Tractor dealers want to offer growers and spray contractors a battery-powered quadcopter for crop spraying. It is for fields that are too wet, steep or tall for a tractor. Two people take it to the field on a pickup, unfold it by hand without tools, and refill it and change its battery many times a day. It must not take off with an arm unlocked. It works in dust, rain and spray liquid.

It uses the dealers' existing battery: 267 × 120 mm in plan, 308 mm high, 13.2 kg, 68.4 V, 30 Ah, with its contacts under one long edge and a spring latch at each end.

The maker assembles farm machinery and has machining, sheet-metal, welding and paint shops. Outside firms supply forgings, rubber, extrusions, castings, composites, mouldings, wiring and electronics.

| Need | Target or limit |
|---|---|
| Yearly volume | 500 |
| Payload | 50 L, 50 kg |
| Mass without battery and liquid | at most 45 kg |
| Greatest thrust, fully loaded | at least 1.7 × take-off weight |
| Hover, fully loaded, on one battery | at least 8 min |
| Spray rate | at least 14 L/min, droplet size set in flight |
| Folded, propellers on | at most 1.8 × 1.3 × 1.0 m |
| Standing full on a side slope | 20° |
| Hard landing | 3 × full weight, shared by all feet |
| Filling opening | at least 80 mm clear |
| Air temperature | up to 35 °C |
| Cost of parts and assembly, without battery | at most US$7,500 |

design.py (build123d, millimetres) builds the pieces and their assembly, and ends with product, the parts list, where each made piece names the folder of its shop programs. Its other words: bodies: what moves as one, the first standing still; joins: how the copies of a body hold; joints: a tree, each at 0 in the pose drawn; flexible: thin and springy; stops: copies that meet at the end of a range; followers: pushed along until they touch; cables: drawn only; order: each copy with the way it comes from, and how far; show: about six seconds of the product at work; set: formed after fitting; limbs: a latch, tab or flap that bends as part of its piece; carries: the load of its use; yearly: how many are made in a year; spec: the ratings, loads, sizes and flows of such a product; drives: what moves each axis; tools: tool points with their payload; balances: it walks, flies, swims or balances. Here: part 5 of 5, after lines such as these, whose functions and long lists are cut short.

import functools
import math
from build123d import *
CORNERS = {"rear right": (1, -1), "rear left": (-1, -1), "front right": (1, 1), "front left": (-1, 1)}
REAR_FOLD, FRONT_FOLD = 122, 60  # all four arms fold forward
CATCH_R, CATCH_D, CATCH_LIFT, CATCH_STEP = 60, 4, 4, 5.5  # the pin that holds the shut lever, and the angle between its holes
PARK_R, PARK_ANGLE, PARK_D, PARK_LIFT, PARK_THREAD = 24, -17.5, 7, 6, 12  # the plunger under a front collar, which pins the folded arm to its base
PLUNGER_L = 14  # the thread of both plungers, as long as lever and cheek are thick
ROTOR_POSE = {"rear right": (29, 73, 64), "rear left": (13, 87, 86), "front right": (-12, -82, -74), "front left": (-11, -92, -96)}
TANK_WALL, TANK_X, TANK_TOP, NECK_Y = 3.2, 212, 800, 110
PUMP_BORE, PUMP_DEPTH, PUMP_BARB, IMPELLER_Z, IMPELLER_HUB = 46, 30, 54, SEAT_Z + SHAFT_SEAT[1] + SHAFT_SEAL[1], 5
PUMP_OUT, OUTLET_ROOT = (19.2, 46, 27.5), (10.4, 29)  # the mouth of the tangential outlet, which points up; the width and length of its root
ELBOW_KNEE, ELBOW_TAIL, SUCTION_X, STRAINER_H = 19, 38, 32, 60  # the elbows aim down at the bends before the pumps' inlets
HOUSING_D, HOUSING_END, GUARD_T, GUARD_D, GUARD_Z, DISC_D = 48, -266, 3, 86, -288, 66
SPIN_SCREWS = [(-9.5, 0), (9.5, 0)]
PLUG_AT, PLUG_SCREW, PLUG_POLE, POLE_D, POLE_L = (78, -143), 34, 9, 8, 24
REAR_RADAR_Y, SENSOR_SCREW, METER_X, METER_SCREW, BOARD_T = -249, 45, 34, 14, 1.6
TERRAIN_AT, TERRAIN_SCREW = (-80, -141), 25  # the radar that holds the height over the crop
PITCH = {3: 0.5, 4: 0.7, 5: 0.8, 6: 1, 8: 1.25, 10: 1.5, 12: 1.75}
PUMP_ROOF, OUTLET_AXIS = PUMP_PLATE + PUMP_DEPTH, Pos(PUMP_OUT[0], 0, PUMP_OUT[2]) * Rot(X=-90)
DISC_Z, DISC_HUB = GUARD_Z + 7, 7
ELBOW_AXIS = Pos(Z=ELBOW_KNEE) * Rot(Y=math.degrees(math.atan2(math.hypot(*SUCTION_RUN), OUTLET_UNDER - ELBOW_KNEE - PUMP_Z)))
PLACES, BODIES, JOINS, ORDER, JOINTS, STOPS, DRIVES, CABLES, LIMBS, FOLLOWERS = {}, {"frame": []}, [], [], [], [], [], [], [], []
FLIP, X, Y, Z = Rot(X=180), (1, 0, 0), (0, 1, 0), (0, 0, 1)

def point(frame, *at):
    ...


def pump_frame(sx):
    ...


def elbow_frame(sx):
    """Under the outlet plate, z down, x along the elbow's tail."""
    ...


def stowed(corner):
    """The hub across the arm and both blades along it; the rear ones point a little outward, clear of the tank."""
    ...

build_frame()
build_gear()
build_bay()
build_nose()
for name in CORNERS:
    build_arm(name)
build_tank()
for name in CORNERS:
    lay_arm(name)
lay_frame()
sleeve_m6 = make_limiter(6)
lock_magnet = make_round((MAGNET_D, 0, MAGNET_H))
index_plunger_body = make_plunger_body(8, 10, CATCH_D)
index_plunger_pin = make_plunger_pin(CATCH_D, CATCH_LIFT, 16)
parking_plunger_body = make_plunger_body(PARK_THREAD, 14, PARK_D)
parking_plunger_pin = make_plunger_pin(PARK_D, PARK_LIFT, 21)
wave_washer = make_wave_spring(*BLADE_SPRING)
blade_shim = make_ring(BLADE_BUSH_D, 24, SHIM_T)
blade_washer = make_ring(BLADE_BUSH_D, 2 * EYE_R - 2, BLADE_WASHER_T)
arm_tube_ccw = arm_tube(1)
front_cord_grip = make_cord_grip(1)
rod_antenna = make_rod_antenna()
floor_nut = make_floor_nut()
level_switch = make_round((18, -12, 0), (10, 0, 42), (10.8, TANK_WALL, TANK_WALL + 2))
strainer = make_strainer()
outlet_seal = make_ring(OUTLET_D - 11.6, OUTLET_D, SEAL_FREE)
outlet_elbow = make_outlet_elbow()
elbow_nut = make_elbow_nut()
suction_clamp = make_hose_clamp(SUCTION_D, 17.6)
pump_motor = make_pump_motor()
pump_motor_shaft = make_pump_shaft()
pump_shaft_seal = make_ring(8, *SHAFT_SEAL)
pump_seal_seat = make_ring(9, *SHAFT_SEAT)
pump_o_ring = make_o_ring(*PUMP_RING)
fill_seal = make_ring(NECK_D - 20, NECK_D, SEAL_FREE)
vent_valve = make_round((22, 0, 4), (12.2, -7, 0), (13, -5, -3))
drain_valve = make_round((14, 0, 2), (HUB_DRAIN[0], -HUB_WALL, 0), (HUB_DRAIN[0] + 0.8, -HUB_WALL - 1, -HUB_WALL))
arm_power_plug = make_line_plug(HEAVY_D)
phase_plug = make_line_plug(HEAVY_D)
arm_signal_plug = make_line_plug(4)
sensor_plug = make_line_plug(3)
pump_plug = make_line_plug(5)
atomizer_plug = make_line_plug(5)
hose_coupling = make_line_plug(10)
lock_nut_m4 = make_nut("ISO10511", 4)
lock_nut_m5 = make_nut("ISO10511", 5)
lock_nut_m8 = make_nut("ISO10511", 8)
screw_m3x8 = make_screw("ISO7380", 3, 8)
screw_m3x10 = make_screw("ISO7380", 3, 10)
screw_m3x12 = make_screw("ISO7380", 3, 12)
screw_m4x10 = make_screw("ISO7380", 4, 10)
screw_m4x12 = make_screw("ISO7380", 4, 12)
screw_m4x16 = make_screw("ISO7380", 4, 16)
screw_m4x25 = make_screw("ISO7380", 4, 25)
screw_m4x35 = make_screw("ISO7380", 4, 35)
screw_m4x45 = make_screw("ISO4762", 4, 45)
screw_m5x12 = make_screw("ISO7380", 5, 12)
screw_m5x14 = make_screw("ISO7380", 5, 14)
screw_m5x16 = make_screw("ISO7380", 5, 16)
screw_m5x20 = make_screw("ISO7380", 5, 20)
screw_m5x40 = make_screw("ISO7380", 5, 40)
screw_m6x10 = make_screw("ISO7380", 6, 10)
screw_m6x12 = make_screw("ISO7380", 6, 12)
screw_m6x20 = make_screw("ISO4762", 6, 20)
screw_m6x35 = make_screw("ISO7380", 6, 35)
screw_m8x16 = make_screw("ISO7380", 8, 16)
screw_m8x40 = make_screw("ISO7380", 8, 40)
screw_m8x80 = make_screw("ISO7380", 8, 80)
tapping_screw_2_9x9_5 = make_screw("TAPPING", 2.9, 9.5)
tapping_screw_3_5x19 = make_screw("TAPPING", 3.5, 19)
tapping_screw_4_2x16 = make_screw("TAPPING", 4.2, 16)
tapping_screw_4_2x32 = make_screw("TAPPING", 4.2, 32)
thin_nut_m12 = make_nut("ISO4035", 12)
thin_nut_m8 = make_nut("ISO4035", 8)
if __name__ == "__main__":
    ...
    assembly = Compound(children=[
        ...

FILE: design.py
        *[at * sleeve_m6 for at in PLACES["Sleeve M6"]],  # Sleeve M6
        *[at * lock_magnet for at in PLACES["Lock magnet"]],  # Lock magnet
        *[at * index_plunger_body for at in PLACES["Index plunger body"]],  # Index plunger body
        *[at * index_plunger_pin for at in PLACES["Index plunger pin"]],  # Index plunger pin
        *[at * parking_plunger_body for at in PLACES["Parking plunger body"]],  # Parking plunger body
        *[at * parking_plunger_pin for at in PLACES["Parking plunger pin"]],  # Parking plunger pin
        *[at * wave_washer for at in PLACES["Wave washer"]],  # Wave washer
        *[at * blade_shim for at in PLACES["Blade shim"]],  # Blade shim
        *[at * blade_washer for at in PLACES["Blade washer"]],  # Blade washer
        *[at * arm_tube_ccw for at in PLACES["Arm tube CCW"]],  # Arm tube CCW
        *[at * front_cord_grip for at in PLACES["Front cord grip"]],  # Front cord grip
        *[at * rod_antenna for at in PLACES["Rod antenna"]],  # Rod antenna
        *[at * floor_nut for at in PLACES["Floor nut"]],  # Floor nut
        *[at * level_switch for at in PLACES["Level switch"]],  # Level switch
        *[at * strainer for at in PLACES["Strainer"]],  # Strainer
        *[at * outlet_seal for at in PLACES["Outlet seal"]],  # Outlet seal
        *[at * outlet_elbow for at in PLACES["Outlet elbow"]],  # Outlet elbow
        *[at * elbow_nut for at in PLACES["Elbow nut"]],  # Elbow nut
        *[at * suction_clamp for at in PLACES["Suction clamp"]],  # Suction clamp
        *[at * pump_motor for at in PLACES["Pump motor"]],  # Pump motor
        *[at * pump_motor_shaft for at in PLACES["Pump motor shaft"]],  # Pump motor shaft
        *[at * pump_shaft_seal for at in PLACES["Pump shaft seal"]],  # Pump shaft seal
        *[at * pump_seal_seat for at in PLACES["Pump seal seat"]],  # Pump seal seat
        *[at * pump_o_ring for at in PLACES["Pump O-ring"]],  # Pump O-ring
        *[at * fill_seal for at in PLACES["Fill seal"]],  # Fill seal
        *[at * vent_valve for at in PLACES["Vent valve"]],  # Vent valve
        *[at * drain_valve for at in PLACES["Drain valve"]],  # Drain valve
        *[at * arm_power_plug for at in PLACES["Arm power plug"]],  # Arm power plug
        *[at * phase_plug for at in PLACES["Phase plug"]],  # Phase plug
        *[at * arm_signal_plug for at in PLACES["Arm signal plug"]],  # Arm signal plug
        *[at * sensor_plug for at in PLACES["Sensor plug"]],  # Sensor plug
        *[at * pump_plug for at in PLACES["Pump plug"]],  # Pump plug
        *[at * atomizer_plug for at in PLACES["Atomizer plug"]],  # Atomizer plug
        *[at * hose_coupling for at in PLACES["Hose coupling"]],  # Hose coupling
        *[at * lock_nut_m4 for at in PLACES["Lock nut M4"]],  # Lock nut M4
        *[at * lock_nut_m5 for at in PLACES["Lock nut M5"]],  # Lock nut M5
        *[at * lock_nut_m8 for at in PLACES["Lock nut M8"]],  # Lock nut M8
        *[at * screw_m3x8 for at in PLACES["Screw M3x8"]],  # Screw M3x8
        *[at * screw_m3x10 for at in PLACES["Screw M3x10"]],  # Screw M3x10
        *[at * screw_m3x12 for at in PLACES["Screw M3x12"]],  # Screw M3x12
        *[at * screw_m4x10 for at in PLACES["Screw M4x10"]],  # Screw M4x10
        *[at * screw_m4x12 for at in PLACES["Screw M4x12"]],  # Screw M4x12
        *[at * screw_m4x16 for at in PLACES["Screw M4x16"]],  # Screw M4x16
        *[at * screw_m4x25 for at in PLACES["Screw M4x25"]],  # Screw M4x25
        *[at * screw_m4x35 for at in PLACES["Screw M4x35"]],  # Screw M4x35
        *[at * screw_m4x45 for at in PLACES["Screw M4x45"]],  # Screw M4x45
        *[at * screw_m5x12 for at in PLACES["Screw M5x12"]],  # Screw M5x12
        *[at * screw_m5x14 for at in PLACES["Screw M5x14"]],  # Screw M5x14
        *[at * screw_m5x16 for at in PLACES["Screw M5x16"]],  # Screw M5x16
        *[at * screw_m5x20 for at in PLACES["Screw M5x20"]],  # Screw M5x20
        *[at * screw_m5x40 for at in PLACES["Screw M5x40"]],  # Screw M5x40
        *[at * screw_m6x10 for at in PLACES["Screw M6x10"]],  # Screw M6x10
        *[at * screw_m6x12 for at in PLACES["Screw M6x12"]],  # Screw M6x12
        *[at * screw_m6x20 for at in PLACES["Screw M6x20"]],  # Screw M6x20
        *[at * screw_m6x35 for at in PLACES["Screw M6x35"]],  # Screw M6x35
        *[at * screw_m8x16 for at in PLACES["Screw M8x16"]],  # Screw M8x16
        *[at * screw_m8x40 for at in PLACES["Screw M8x40"]],  # Screw M8x40
        *[at * screw_m8x80 for at in PLACES["Screw M8x80"]],  # Screw M8x80
        *[at * tapping_screw_2_9x9_5 for at in PLACES["Tapping screw 2.9x9.5"]],  # Tapping screw 2.9x9.5
        *[at * tapping_screw_3_5x19 for at in PLACES["Tapping screw 3.5x19"]],  # Tapping screw 3.5x19
        *[at * tapping_screw_4_2x16 for at in PLACES["Tapping screw 4.2x16"]],  # Tapping screw 4.2x16
        *[at * tapping_screw_4_2x32 for at in PLACES["Tapping screw 4.2x32"]],  # Tapping screw 4.2x32
        *[at * thin_nut_m12 for at in PLACES["Thin nut M12"]],  # Thin nut M12
        *[at * thin_nut_m8 for at in PLACES["Thin nut M8"]],  # Thin nut M8
    ])


def thread(male, d, pitch, start, end):
    return {"male": male, "d": d, "pitch": pitch, "from": start, "to": end}


def at_work(turns):
    """Rotors, pumps and discs after so many turns of the rotors."""
    rotors = {f"{corner} rotor": sx * sy * 360 * turns for corner, (sx, sy) in CORNERS.items()}
    return {**rotors, **{f"{side} {unit}": 720 * turns for side in ("right", "left") for unit in ("pump", "atomizer")}}


STRAIGHT = {f"{corner} {which} blade": -fold for corner, pose in ROTOR_POSE.items() for which, fold in zip(("outer", "inner"), pose[1:])}
STOWED = {joint: value + at_work(4).get(joint, 0) for corner in CORNERS for joint, value in stowed(corner).items()}

product = {
    "name": "Agricultural sprayer quadcopter, 50 L",
    "yearly": 500,
    "pieces": {
        "End beam": {"folder": "end_beam", "material": "aluminium 6063-T6", "finish": "#26272a paint"},
        "Rear hinge base": {"folder": "rear_hinge_base", "material": "aluminium 6061-T6", "finish": "#26272a paint"},
        "Front hinge base": {"folder": "front_hinge_base", "material": "aluminium 6061-T6", "finish": "#26272a paint"},
        "Side beam": {"folder": "side_beam", "material": "aluminium 6063-T6", "finish": "#26272a paint"},
        "Middle beam": {"folder": "middle_beam", "material": "aluminium 6063-T6", "finish": "#26272a paint"},
        "Tank rail": {"folder": "tank_rail", "material": "aluminium 6063-T6", "finish": "#26272a paint"},
        "Arm fork": {"folder": "arm_fork", "material": "PA6-GF30", "finish": "#2a2b2e plastic"},
        "Gear hoop": {"folder": "gear_hoop", "material": "aluminium 6061-T6", "finish": "#26272a paint"},
        "Front right leg socket": {"folder": "front_right_leg_socket", "material": "aluminium 6061-T6", "finish": "#26272a paint"},
        "Rear right leg socket": {"folder": "rear_right_leg_socket", "material": "aluminium 6061-T6", "finish": "#26272a paint"},
        "Front left leg socket": {"folder": "front_left_leg_socket", "material": "aluminium 6061-T6", "finish": "#26272a paint"},
        "Rear left leg socket": {"folder": "rear_left_leg_socket", "material": "aluminium 6061-T6", "finish": "#26272a paint"},
        "Gear brace": {"folder": "gear_brace", "material": "aluminium 6061-T6", "finish": "#26272a paint"},
        "Brace clamp A": {"folder": "brace_clamp_a", "material": "PA6-GF30", "finish": "#2a2b2e plastic"},
        "Brace clamp B": {"folder": "brace_clamp_b", "material": "PA6-GF30", "finish": "#2a2b2e plastic"},
        "Battery cradle": {"folder": "battery_cradle", "material": "aluminium 5052-H32", "finish": "#26272a paint"},
        "Socket gasket": {"folder": "socket_gasket", "material": "silicone", "finish": "black rubber"},
        "Hub box": {"folder": "hub_box", "material": "PC-ABS V0", "finish": "#2a2b2e plastic"},
        "Hub gasket": {"folder": "hub_gasket", "material": "foam", "finish": "black rubber"},
        "Hub board": {"folder": "hub_board", "material": "FR4", "finish": "green plastic"},
        "Battery guide": {"folder": "battery_guide", "material": "PA6-GF30", "finish": "#2a2b2e plastic"},
        "Bay surround": {"folder": "bay_surround", "material": "ASA", "finish": "#b9bdc5 plastic"},
        "Nose tray": {"folder": "nose_tray", "material": "aluminium 5052-H32", "finish": "#26272a paint"},
        "Nose strut": {"folder": "nose_strut", "material": "aluminium 5052-H32", "finish": "#26272a paint"},
        "Flight case": {"folder": "flight_case", "material": "aluminium 6061-T6", "finish": "#6a6b68 paint"},
        "Case gasket": {"folder": "case_gasket", "material": "silicone", "finish": "black rubber"},
        "Flight board": {"folder": "flight_board", "material": "FR4", "finish": "green plastic"},
        "Hood": {"folder": "hood", "material": "ASA", "finish": "#b9bdc5 plastic"},
        "Arm collar": {"folder": "arm_collar", "material": "aluminium 6061-T6", "finish": "#26272a paint"},
        "Controller housing": {"folder": "controller_housing", "material": "PA6-GF30 V0", "finish": "#35363a plastic"},
        "Controller gasket": {"folder": "controller_gasket", "material": "silicone", "finish": "black rubber"},
        "Controller board": {"folder": "controller_board", "material": "FR4", "finish": "green plastic"},
        "Controller heat sink": {"folder": "controller_heat_sink", "material": "aluminium 6063-T6", "finish": "#26272a paint"},
        "Controller clamp": {"folder": "controller_clamp", "material": "PA6-GF30", "finish": "#2a2b2e plastic"},
        "Controller band": {"folder": "controller_band", "material": "PA6-GF30", "finish": "#4a4c51 plastic"},
        "Motor mount": {"folder": "motor_mount", "material": "aluminium AlSi10MnMg-T6", "finish": "#8d8a8a paint"},
        "Mount clamp": {"folder": "mount_clamp", "material": "aluminium A380", "finish": "#34363b paint"},
        "Stalk socket": {"folder": "stalk_socket", "material": "aluminium 6061-T6", "finish": "#26272a paint"},
        "Stalk": {"folder": "stalk", "material": "aluminium 6061-T6", "finish": "#26272a paint"},
        "Atomizer housing": {"folder": "atomizer_housing", "material": "PA6-GF30", "finish": "#2a2b2e plastic"},
        "Atomizer cooler": {"folder": "atomizer_cooler", "material": "aluminium 6063-T6", "finish": "#26272a paint"},
        "Atomizer guard": {"folder": "atomizer_guard", "material": "PA6-GF30", "finish": "#2a2b2e plastic"},
        "Feed dish": {"folder": "feed_dish", "material": "acetal (POM)", "finish": "#2a2b2e plastic"},
        "Atomizer disc": {"folder": "atomizer_disc", "material": "acetal (POM)", "finish": "#55575b plastic"},
        "Motor deck": {"folder": "motor_deck", "material": "aluminium A380", "finish": "#34363b paint"},
        "Stator carrier": {"folder": "stator_carrier", "material": "aluminium 6061-T6", "finish": "#26272a paint"},
        "Bearing spacer": {"folder": "bearing_spacer", "material": "aluminium 6061-T6", "finish": "aluminium"},
        "Motor bell": {"folder": "motor_bell", "material": "aluminium 6061-T6", "finish": "#34363b paint"},
        "Rotor shaft": {"folder": "rotor_shaft", "material": "alloy steel 42CrMo4", "finish": "zinc steel"},
        "Thrust washer": {"folder": "thrust_washer", "material": "stainless steel 303", "finish": "stainless steel"},
        "Hinge pin": {"folder": "hinge_pin", "material": "alloy steel 42CrMo4", "finish": "nickel steel"},
        "Lock shaft": {"folder": "lock_shaft", "material": "alloy steel 42CrMo4", "finish": "nickel steel"},
        "Left lock shaft": {"folder": "left_lock_shaft", "material": "alloy steel 42CrMo4", "finish": "nickel steel"},
        "Lock lever": {"folder": "lock_lever", "material": "aluminium 6061-T6", "finish": "aluminium"},
        "Propeller hub": {"folder": "propeller_hub", "material": "aluminium 6061-T6", "finish": "#3c3e43 paint"},
        "Blade bush": {"folder": "blade_bush", "material": "stainless steel 303", "finish": "stainless steel"},
        "Blade tang": {"folder": "blade_tang", "material": "aluminium 7075-T6", "finish": "aluminium"},
        "Blade CW": {"folder": "blade_cw", "material": "PA6-CF30", "finish": "#45484e plastic"},
        "Hub plate": {"folder": "hub_plate", "material": "aluminium 6061-T6", "finish": "#3c3e43 paint"},
        "Blade CCW": {"folder": "blade_ccw", "material": "PA6-CF30", "finish": "#45484e plastic"},
        "Tank": {"folder": "tank", "material": "HDPE", "finish": "#f2f3f1 plastic"},
        "Pump bracket": {"folder": "pump_bracket", "material": "aluminium 5052-H32", "finish": "#26272a paint"},
        "Outlet ring": {"folder": "outlet_ring", "material": "PP", "finish": "#2a2b2e plastic"},
        "Outlet plate": {"folder": "outlet_plate", "material": "PP-GF30", "finish": "#2a2b2e plastic"},
        "Pump back plate": {"folder": "pump_back_plate", "material": "PP-GF30", "finish": "#2a2b2e plastic"},
        "Pump impeller": {"folder": "pump_impeller", "material": "PP-GF30", "finish": "white plastic"},
        "Pump housing": {"folder": "pump_housing", "material": "PP-GF30", "finish": "#2a2b2e plastic"},
        "Fill cap": {"folder": "fill_cap", "material": "PP", "finish": "#3a3b3e plastic"},
        "Hinge bush": {"bought": "flanged composite bush 10 x 12 x 12, flange 18", "finish": "tin-plated steel", "material": "mild steel strip with sintered bronze and PTFE lining", "grams": 4.17},
        "Eye bush": {"bought": "composite bush 12 x 14 x 6", "finish": "tin-plated steel", "material": "mild steel strip with sintered bronze and PTFE lining", "grams": 1.8},
        "Lock bush": {"bought": "sintered bronze bush 12 x 16 x 14", "finish": "bronze", "material": "sintered bronze", "grams": 8.4},
        "Lock switch": {"bought": "potted Hall switch 10 x 30, 12 V", "finish": "black plastic", "material": "PBT-GF30", "grams": 6},
        "Cable sleeve": {"bought": "rubber cable sleeve 40 x 48 x 24 with rounded mouths", "finish": "black rubber", "material": "rubber", "grams": 14},
        "Collar sleeve": {"bought": "rubber cable sleeve 40 x 48 x 8 with rounded mouths", "finish": "black rubber", "material": "rubber", "grams": 4},
        "Rivet nut M5": {"bought": "blind rivet nut M5, reduced head, sheet 0.5-3, stainless", "finish": "stainless steel", "material": "stainless steel 304", "grams": 1.64, "threads": [thread(False, 5, 0.8, [0, 0, -7], [0, 0, -12.5])]},
        "Leg spacer": {"bought": "round spacer 8.4 x 14 x 44, anodised aluminium", "finish": "aluminium", "material": "aluminium", "grams": 11.7},
        "Flow meter": {"bought": "two-channel electromagnetic flow meter, 0.5 to 15 L/min, 12 V", "finish": "#1e2026 plastic", "material": "PPS-GF40", "grams": 110, "threads": [thread(False, 4, 0.7, [x, 0, 0], [x, 0, -13]) for x in (-METER_SCREW, METER_SCREW)]},
        "Hose clamp": {"bought": "ear clamp for hose 8 x 10, stainless", "finish": "stainless steel", "material": "stainless steel 304", "grams": 1.5, "set": True},
        "Battery socket": {"bought": "blade battery socket 100 V, 300 A, 600 A peak, with pre-charge contact and two bullet poles 8 mm", "finish": "#b8741f plastic", "material": "PA6-GF30 V0", "grams": 140, "threads": [thread(False, 4, 0.7, [x, 0, 0], [x, 0, 10]) for x in (-PLUG_SCREW, PLUG_SCREW)]},
        "Radar": {"bought": "obstacle radar 77 GHz, CAN, 12 V 4 W", "finish": "#2a2d31 plastic", "material": "PC", "grams": 190, "threads": [thread(False, 4, 0.7, [x, 0, 0], [x, 0, -13]) for x in (-SENSOR_SCREW, SENSOR_SCREW)]},
        "Terrain radar": {"bought": "terrain radar 24 GHz, 0.5 to 30 m, CAN, 12 V 2 W", "finish": "#2a2d31 plastic", "material": "PC", "grams": 70, "threads": [thread(False, 4, 0.7, [x, 0, 0], [x, 0, -13]) for x in (-TERRAIN_SCREW, TERRAIN_SCREW)]},
        "Pole contact": {"bought": "bullet contact 8 mm for a board, 200 A, 600 A peak, gold-plated brass", "finish": "brass", "material": "brass", "grams": 13},
        "Arm fuse": {"bought": "strip fuse 200 A, 80 V DC, 41 x 12 x 8, with two feet for soldering to a board", "finish": "black plastic", "material": "copper strip in a body of PA6-GF30", "grams": 8},
        "Side grommet": {"bought": "slit rubber grommet for a 30 mm hole, 2 mm panel, gripping seven leads", "finish": "black rubber", "material": "rubber", "grams": 5, "flexible": True},
        "Front grommet": {"bought": "slit rubber grommet for a 30 mm hole, 2 mm panel, gripping seven leads", "finish": "black rubber", "material": "rubber", "grams": 5.5, "flexible": True},
        "Nose grommet": {"bought": "slit rubber grommet for a 25 mm hole, 2 mm panel, gripping two leads", "finish": "black rubber", "material": "rubber EPDM", "grams": 4.5, "flexible": True},
        "Case grommet": {"bought": "slit cable entry seal 50 x 9, gripping seven leads", "finish": "black rubber", "material": "rubber EPDM", "grams": 3.5, "flexible": True},
        "Vent membrane": {"bought": "self-adhesive vent membrane 10, IP67", "finish": "white plastic", "material": "acrylic membrane on polyester", "grams": 0.03},
        "Board damper": {"bought": "silicone gel grommet M3 with a steel sleeve, for a hole of 4.3 in a board of 1.6", "finish": "grey rubber", "material": "silicone", "grams": 0.3},
        "Position antenna": {"bought": "helical RTK GNSS antenna 28 x 58, M12 stud, 3.3 V", "finish": "#22252b plastic", "material": "ASA", "grams": 35, "threads": [thread(True, 12, 1.75, [0, 0, 0], [0, 0, -11])]},
        "Data antenna": {"bought": "4G modem with stub antenna on a wall foot, M8 stud, 12 V", "finish": "#2a2b2e plastic", "material": "ABS", "grams": 40, "threads": [thread(True, 8, 1.25, [0, 0, 0], [0, 0, -7.5])]},
        "Camera and lamps": {"bought": "pilot camera with two LED lamps and its own 5.8 GHz digital video transmitter, 12 V 11 W", "finish": "black plastic", "material": "aluminium", "grams": 130},
        "Stop pin": {"bought": "ISO2338 5x12"},
        "Stalk dowel": {"bought": "ISO2338 3x10"},
        "Arm tube CW": {"bought": "carbon fibre tube 50 x 46 x 600, drilled for a clockwise rotor", "finish": "#3a3b3f plastic", "material": "carbon fibre", "grams": 280},
        "Rear cord grip": {"bought": "slit cord grip 46 x 16 for three leads and a hose, EPDM", "finish": "black rubber", "material": "rubber EPDM", "grams": 27, "flexible": True},
        "Spring pin": {"bought": "slotted spring pin ISO 8752 6 x 60, stainless", "finish": "stainless steel", "material": "stainless steel 420", "grams": 8},
        "Thermal pad": {"bought": "soft insulating silicone gap pad 32 x 62 x 1, 6 W/mK, 5 kV", "finish": "grey rubber", "material": "silicone", "grams": 6, "flexible": True},
        "Supply grommet": {"bought": "slit sealing bung for a 26 mm hole, gripping two leads of 6.5 and one of 4", "finish": "black rubber", "material": "rubber EPDM", "grams": 6, "flexible": True},
        "Front motor grommet": {"bought": "slit sealing bung for a 26 mm hole, gripping three leads of 6.5 and one of 3", "finish": "black rubber", "material": "rubber EPDM", "grams": 5.8, "flexible": True},
        "Rear motor grommet": {"bought": "slit sealing bung for a 26 mm hole, gripping three leads of 6.5, one of 5 and one of 3", "finish": "black rubber", "material": "rubber EPDM", "grams": 5.6, "flexible": True},
        "Mount grommet": {"bought": "rubber grommet for a 25 mm hole, 25 x 19, 2 mm panel", "finish": "black rubber", "material": "rubber", "grams": 3, "flexible": True},
        "Mount pin": {"bought": "clevis pin 6 x 83 with groove, stainless", "finish": "blackened steel", "material": "stainless steel 304", "grams": 20},
        "E-clip 5": {"bought": "DIN6799 5"},
        "Spray valve": {"bought": "solenoid valve, normally shut, 72 V 4 W, 0 to 4.5 bar, barbs for hose 8 x 10, with clip for a tube of 25.4", "finish": "black plastic", "material": "PP body, FKM seat, potted copper coil", "grams": 75},
        "Atomizer motor": {"bought": "sealed brushless motor 36 x 56 with driver, 80 V 400 W, 15000 rpm, shaft 8", "finish": "black paint", "material": "aluminium", "grams": 205, "threads": [thread(False, 3, 0.5, [*at, HOUSING_END], [*at, HOUSING_END + 7]) for at in SPIN_SCREWS]},
        "Atomizer motor shaft": {"bought": "sealed brushless motor 36 x 56 with driver, 80 V 400 W, 15000 rpm, shaft 8", "finish": "stainless steel", "material": "stainless steel 316", "grams": 30, "threads": [thread(True, 5, 0.8, [0, 0, DISC_Z + 0.6], [0, 0, DISC_Z - 7])]},
        "Deck grommet": {"bought": "slit rubber grommet for a 20 mm hole, 20 x 17, 2.5 mm panel", "finish": "black rubber", "material": "rubber", "grams": 1.2, "flexible": True},
        "Motor stator": {"bought": "frameless outrunner motor 130 x 22, 45 KV, 80 V, 80 A rated, 180 A peak, with thermistor", "finish": "copper", "material": "electrical steel", "grams": 1050},
        "Bearing outer ring": {"bought": "BEARING 6003"},
        "Bearing inner ring": {"bought": "BEARING 6003"},
        "Bearing spring": {"bought": "wave spring washer for a bearing of 35, 34.6 x 29 x 0.4, 60 N", "finish": "bright steel", "material": "spring steel", "grams": 0.878, "flexible": True},
        "Bearing circlip": {"bought": "bore circlip DIN 472 35 x 1.5, groove 37 x 1.6", "finish": "blackened steel", "material": "spring steel", "grams": 3.28},
        "Bearing O-ring": {"bought": "ORING 35x1.5", "finish": "black rubber", "material": "rubber FKM"},
        "Magnet ring": {"bought": "frameless outrunner motor 130 x 22, 45 KV, 80 V, 80 A rated, 180 A peak, with thermistor", "finish": "#34363b paint", "material": "steel", "grams": 470},
        "Washer M8": {"bought": "ISO7089 M8", "finish": "stainless steel"},
        "Washer M5": {"bought": "thick washer 5.3 x 15 x 2 (DIN 7349)", "finish": "stainless steel", "material": "stainless steel 304", "grams": 2.4},
        "Sleeve M5": {"bought": "flanged compression limiter M5, 8 x 3, flange 12 x 1", "finish": "stainless steel", "material": "stainless steel 304", "grams": 1.3},
        "Sleeve M6": {"bought": "flanged compression limiter M6, 9 x 3, flange 13 x 1", "finish": "stainless steel", "material": "stainless steel 304", "grams": 1.5},
        "Lock magnet": {"bought": "MAGNET 8x5"},
        "Index plunger body": {"bought": "mini index plunger M8, pin 4, travel 4, flat knob 16, stainless", "finish": "stainless steel", "material": "stainless steel 303", "grams": 5, "threads": [thread(True, 8, 1.25, [0, 0, PLUNGER_L], [0, 0, 0])]},
        "Index plunger pin": {"bought": "mini index plunger M8, pin 4, travel 4, flat knob 16, stainless", "finish": "black plastic", "material": "steel pin with a PA6 knob", "grams": 3.5},
        "Parking plunger body": {"bought": "mini index plunger M12, hardened pin 7, travel 6, with rest position, flat knob 21, stainless", "finish": "stainless steel", "material": "stainless steel 303", "grams": 10, "threads": [thread(True, PARK_THREAD, PITCH[PARK_THREAD], [0, 0, PLUNGER_L], [0, 0, 0])]},
        "Parking plunger pin": {"bought": "mini index plunger M12, hardened pin 7, travel 6, with rest position, flat knob 21, stainless", "finish": "black plastic", "material": "steel pin with a PA6 knob", "grams": 9},
        "Wave washer": {"bought": "wave spring washer 12.2 x 20 x 0.4, 1.6 free, 150 N at 1.2, stainless", "finish": "stainless steel", "material": "stainless spring steel", "grams": 0.62, "flexible": True},
        "Blade shim": {"bought": "shim washer 12 x 24 x 0.3, stainless", "finish": "stainless steel", "material": "stainless steel 304", "grams": 0.8},
        "Blade washer": {"bought": "PTFE washer 12 x 38 x 1", "finish": "black plastic", "material": "PTFE", "grams": 2.2},
        "Arm tube CCW": {"bought": "carbon fibre tube 50 x 46 x 600, drilled for an anticlockwise rotor", "finish": "#3a3b3f plastic", "material": "carbon fibre", "grams": 280},
        "Front cord grip": {"bought": "slit cord grip 46 x 16 for four leads, EPDM", "finish": "black rubber", "material": "rubber EPDM", "grams": 28, "flexible": True},
        "Rod antenna": {"bought": "rod antenna 915 MHz, M8 stud", "finish": "black plastic", "material": "ABS", "grams": 18, "threads": [thread(True, 8, 1.25, [0, 0, 0], [0, 0, 8])]},
        "Floor nut": {"bought": "closed-end rivet nut M5 with a seal under its head, stainless", "finish": "stainless steel", "material": "stainless steel 304", "grams": 3, "threads": [thread(False, 5, 0.8, [0, 0, -1], [0, 0, 12])]},
        "Level switch": {"bought": "push-in capacitive level switch 10 x 42 with seal, 12 V", "finish": "white plastic", "material": "PP", "grams": 10},
        "Strainer": {"bought": "suction strainer basket 46 x 60 with a rim of 52, stainless mesh 50 (0.3 mm) on a PP frame", "finish": "blue plastic", "material": "PP", "grams": 12},
        "Outlet seal": {"bought": "flat seal 52.4 x 64 x 3, closed-cell FKM sponge", "finish": "black rubber", "material": "foam FKM", "grams": 1.6, "flexible": True},
        "Outlet elbow": {"bought": "bulkhead elbow 60 degrees, M13 x 1, with face seal, union nut and barbed tail for hose 12 x 16, PP", "finish": "black plastic", "material": "PP", "grams": 7, "threads": [thread(True, 13, 1, [0, 0, 0], [0, 0, -9])]},
        "Elbow nut": {"bought": "panel nut M13 x 1, stainless", "finish": "stainless steel", "material": "stainless steel 316", "grams": 3, "threads": [thread(False, 13, 1, [0, 0, 0], [0, 0, 4])]},
        "Suction clamp": {"bought": "ear clamp for hose 12 x 16, stainless", "finish": "stainless steel", "material": "stainless steel 304", "grams": 3, "set": True},
        "Pump motor": {"bought": "sealed brushless motor 42 x 52 with driver, 80 V 250 W, 13000 rpm, shaft 8", "finish": "#22252b paint", "material": "aluminium", "grams": 256},
        "Pump motor shaft": {"bought": "sealed brushless motor 42 x 52 with driver, 80 V 250 W, 13000 rpm, shaft 8", "finish": "stainless steel", "material": "stainless steel 316", "grams": 28, "threads": [thread(True, 4, 0.7, [0, 0, IMPELLER_Z + IMPELLER_HUB - 0.5], [0, 0, IMPELLER_Z + IMPELLER_HUB + 6.4])]},
        "Pump shaft seal": {"bought": "mechanical shaft seal 8 x 20 with seat 18 x 4, silicon carbide on carbon, FKM bellows, 6 bar, 10 m/s", "finish": "stainless steel", "material": "stainless steel 316 and rubber FKM", "grams": 6},
        "Pump seal seat": {"bought": "mechanical shaft seal 8 x 20 with seat 18 x 4, silicon carbide on carbon, FKM bellows, 6 bar, 10 m/s", "finish": "black rubber", "material": "silicon carbide in a cup of rubber FKM", "grams": 2},
        "Pump O-ring": {"bought": "ORING 43x1.8", "finish": "black rubber", "material": "rubber FKM"},
        "Fill seal": {"bought": "flat seal 95 x 115 x 3, closed-cell FKM sponge", "finish": "black rubber", "material": "foam FKM", "grams": 5, "flexible": True},
        "Vent valve": {"bought": "push-in tank vent valve 12", "finish": "black plastic", "material": "PP", "grams": 3},
        "Drain valve": {"bought": "push-in one-way drain valve 8, for a wall of 2.2", "finish": "black plastic", "material": "PP", "grams": 0.5},
        "Arm power plug": {"bought": "sealed bullet plug pair 6 mm, 100 V, 150 A", "finish": "black plastic", "material": "PA6", "grams": 9},
        "Phase plug": {"bought": "sealed, colour-coded bullet plug pair 6 mm, 100 V, 150 A, 200 A peak", "finish": "black plastic", "material": "PA6", "grams": 9},
        "Arm signal plug": {"bought": "sealed keyed plug pair, 4 poles, for a lead of 4", "finish": "black plastic", "material": "PA6", "grams": 4},
        "Sensor plug": {"bought": "sealed keyed plug pair for a lead of 3", "finish": "black plastic", "material": "PA6", "grams": 3},
        "Pump plug": {"bought": "sealed keyed plug pair, 3 poles, 100 V, 10 A, for a lead of 5", "finish": "black plastic", "material": "PA6", "grams": 5},
        "Atomizer plug": {"bought": "sealed keyed plug pair, 4 poles, 100 V, 10 A, for a lead of 5", "finish": "black plastic", "material": "PA6", "grams": 5},
        "Hose coupling": {"bought": "quick coupling with barbs and compression nuts for hose 8 x 10, both halves valved, 8 bar, PP", "finish": "blue plastic", "material": "PP", "grams": 12},
        "Lock nut M4": {"bought": "ISO10511 M4", "finish": "stainless steel"},
        "Lock nut M5": {"bought": "ISO10511 M5", "finish": "stainless steel"},
        "Lock nut M8": {"bought": "ISO10511 M8", "finish": "stainless steel"},
        "Screw M3x8": {"bought": "ISO7380 M3x8", "finish": "stainless steel"},
        "Screw M3x10": {"bought": "ISO7380 M3x10", "finish": "stainless steel"},
        "Screw M3x12": {"bought": "ISO7380 M3x12", "finish": "stainless steel"},
        "Screw M4x10": {"bought": "ISO7380 M4x10", "finish": "stainless steel"},
        "Screw M4x12": {"bought": "ISO7380 M4x12", "finish": "stainless steel"},
        "Screw M4x16": {"bought": "ISO7380 M4x16", "finish": "stainless steel"},
        "Screw M4x25": {"bought": "ISO7380 M4x25", "finish": "stainless steel"},
        "Screw M4x35": {"bought": "ISO7380 M4x35", "finish": "stainless steel"},
        "Screw M4x45": {"bought": "ISO4762 M4x45", "finish": "stainless steel"},
        "Screw M5x12": {"bought": "ISO7380 M5x12", "finish": "stainless steel"},
        "Screw M5x14": {"bought": "ISO7380 M5x14", "finish": "stainless steel"},
        "Screw M5x16": {"bought": "ISO7380 M5x16", "finish": "stainless steel"},
        "Screw M5x20": {"bought": "ISO7380 M5x20", "finish": "stainless steel"},
        "Screw M5x40": {"bought": "ISO7380 M5x40", "finish": "stainless steel"},
        "Screw M6x10": {"bought": "ISO7380 M6x10", "finish": "stainless steel"},
        "Screw M6x12": {"bought": "ISO7380 M6x12", "finish": "stainless steel"},
        "Screw M6x20": {"bought": "ISO4762 M6x20", "finish": "stainless steel"},
        "Screw M6x35": {"bought": "ISO7380 M6x35", "finish": "blackened steel"},
        "Screw M8x16": {"bought": "ISO7380 M8x16", "finish": "stainless steel"},
        "Screw M8x40": {"bought": "ISO7380 M8x40", "finish": "stainless steel"},
        "Screw M8x80": {"bought": "ISO7380 M8x80", "finish": "stainless steel"},
        "Tapping screw 2.9x9.5": {"bought": "TAPPING 2.9x9.5", "finish": "stainless steel"},
        "Tapping screw 3.5x19": {"bought": "TAPPING 3.5x19", "finish": "stainless steel"},
        "Tapping screw 4.2x16": {"bought": "TAPPING 4.2x16", "finish": "stainless steel"},
        "Tapping screw 4.2x32": {"bought": "TAPPING 4.2x32", "finish": "stainless steel"},
        "Thin nut M12": {"bought": "ISO4035 M12", "finish": "stainless steel"},
        "Thin nut M8": {"bought": "ISO4035 M8", "finish": "stainless steel"},
    },
    "bodies": BODIES,
    "joins": JOINS,
    "joints": JOINTS,
    "stops": STOPS,
    "limbs": LIMBS,
    "followers": FOLLOWERS,
    "drives": DRIVES,
    "tools": [{"on": "Tank-1", "at": [0, NECK_Y, 580], "payload_kg": 50}],
    "balances": True,

    # Rails
    #   68.4 V (18 cells, 78 V full), 170 A in a loaded hover, 600 A for seconds: battery socket -> its two poles -> two bullet contacts on the hub board.
    #     The main fuse, the cell protection and the switch are in the battery. Each arm's plus lead has its own fuse of 200 A on the hub board.
    #   68.4 V, 2 A behind a fuse on the hub board -> flight board, through plugs for 100 V.
    #   12 V, 1 A each, from step-down converters: one on the hub board (rear and terrain radars, flow meter, level and rear lock switches), one on each controller board (gate drivers),
    #   three on the flight board (the processor's own, which doesn't leave the board; front radar, modem and front lock switches; camera and lamps). Where leads share a rail, each has a resettable fuse.
    #   3.3 V on every board, from its own regulator; on the flight board it feeds the position antennas too.
    # Loads
    #   Rotor motor (4): three 8 AWG phase leads and its thermistor's lead, each with a plug in the mount's tub, to its controller board. That has two 8 AWG leads and a signal lead from the hub board,
    #     each with a plug before the hinge. The signal lead carries the rotors' own CAN bus, which no sensor shares, and a throttle pulse as a second path.
    #     From the battery 43 A in hover and 150 A at peak; in a phase 72 A and 180 A. No brake, no encoder: the controller reads the three currents and the three phase voltages.
    #   Atomizer motor (2), driver built in, 6 A, and spray valve (2), 55 mA: one lead (supply, return, speed, valve) with a plug on the stalk, from a fuse on the rear arm's controller board; both signals are isolated there.
    #     The valve opens before its pump starts, and lets the line's air out.
    #   Pump motor (2): driver built in; one lead (supply, return, speed) with a plug, from a fuse on the hub board, 3.7 A.
    #   Rear lock switches, level switch, flow meter, rear radar, terrain radar: a lead each to the hub board.
    #   Front lock switches, front radar, camera and lamps, two position antennas, the rod antenna, the modem in the data antenna's foot: a lead each to the flight board,
    #     which has one lead (supply, the sensors' and the rotors' CAN, four throttle pulses) from the hub board. The camera sends its video to the remote by its own transmitter; CAN only sets it and the lamps.
    #   Stop: no button; the remote disarms the controllers over CAN and ends their pulses, and the battery's own switch takes the power off.
    "cables": CABLES,
    "order": ORDER,
    "show": [
        {"move": STRAIGHT, "seconds": 0.8},
        {"move": at_work(4), "seconds": 3, "steady": True},
        {"move": {f"{corner} catch": CATCH_LIFT for corner in CORNERS}, "seconds": 0.2},
        {"move": STOWED, "seconds": 1},
        {"move": {"front right fold": FRONT_FOLD, "front left fold": FRONT_FOLD}, "seconds": 0.7},
        {"move": {"rear right fold": REAR_FOLD, "rear left fold": REAR_FOLD, "front right parking pin": PARK_LIFT, "front left parking pin": PARK_LIFT}, "seconds": 1},
    ],
    "carries": [{"on": ["Tank-1"], "newtons": 490}, {"on": ["Battery cradle-1"], "newtons": 130}],
    "spec": {
        "grams": 34000, "volts": 68.4, "watts": 11600,
        "loads": [{"in": "Tank-1", "bar": 0.05}, {"in": "Pump housing-1", "bar": 3}, {"on": "Motor bell-1", "newtons": 470, "way": list(Z)}],  # the tank is vented
        "flows": [{"of": "water", "bar": 0.05, "in": [0, NECK_Y, 500], "out": point(elbow_frame(1) * ELBOW_AXIS, 0, 0, ELBOW_TAIL - 2)},
                  {"of": "water", "bar": 3, "in": point(pump_frame(1), 0, 0, PUMP_BARB - 2), "out": point(pump_frame(1) * OUTLET_AXIS, 0, 0, PUMP_OUT[1] - 2)}],
    },
}
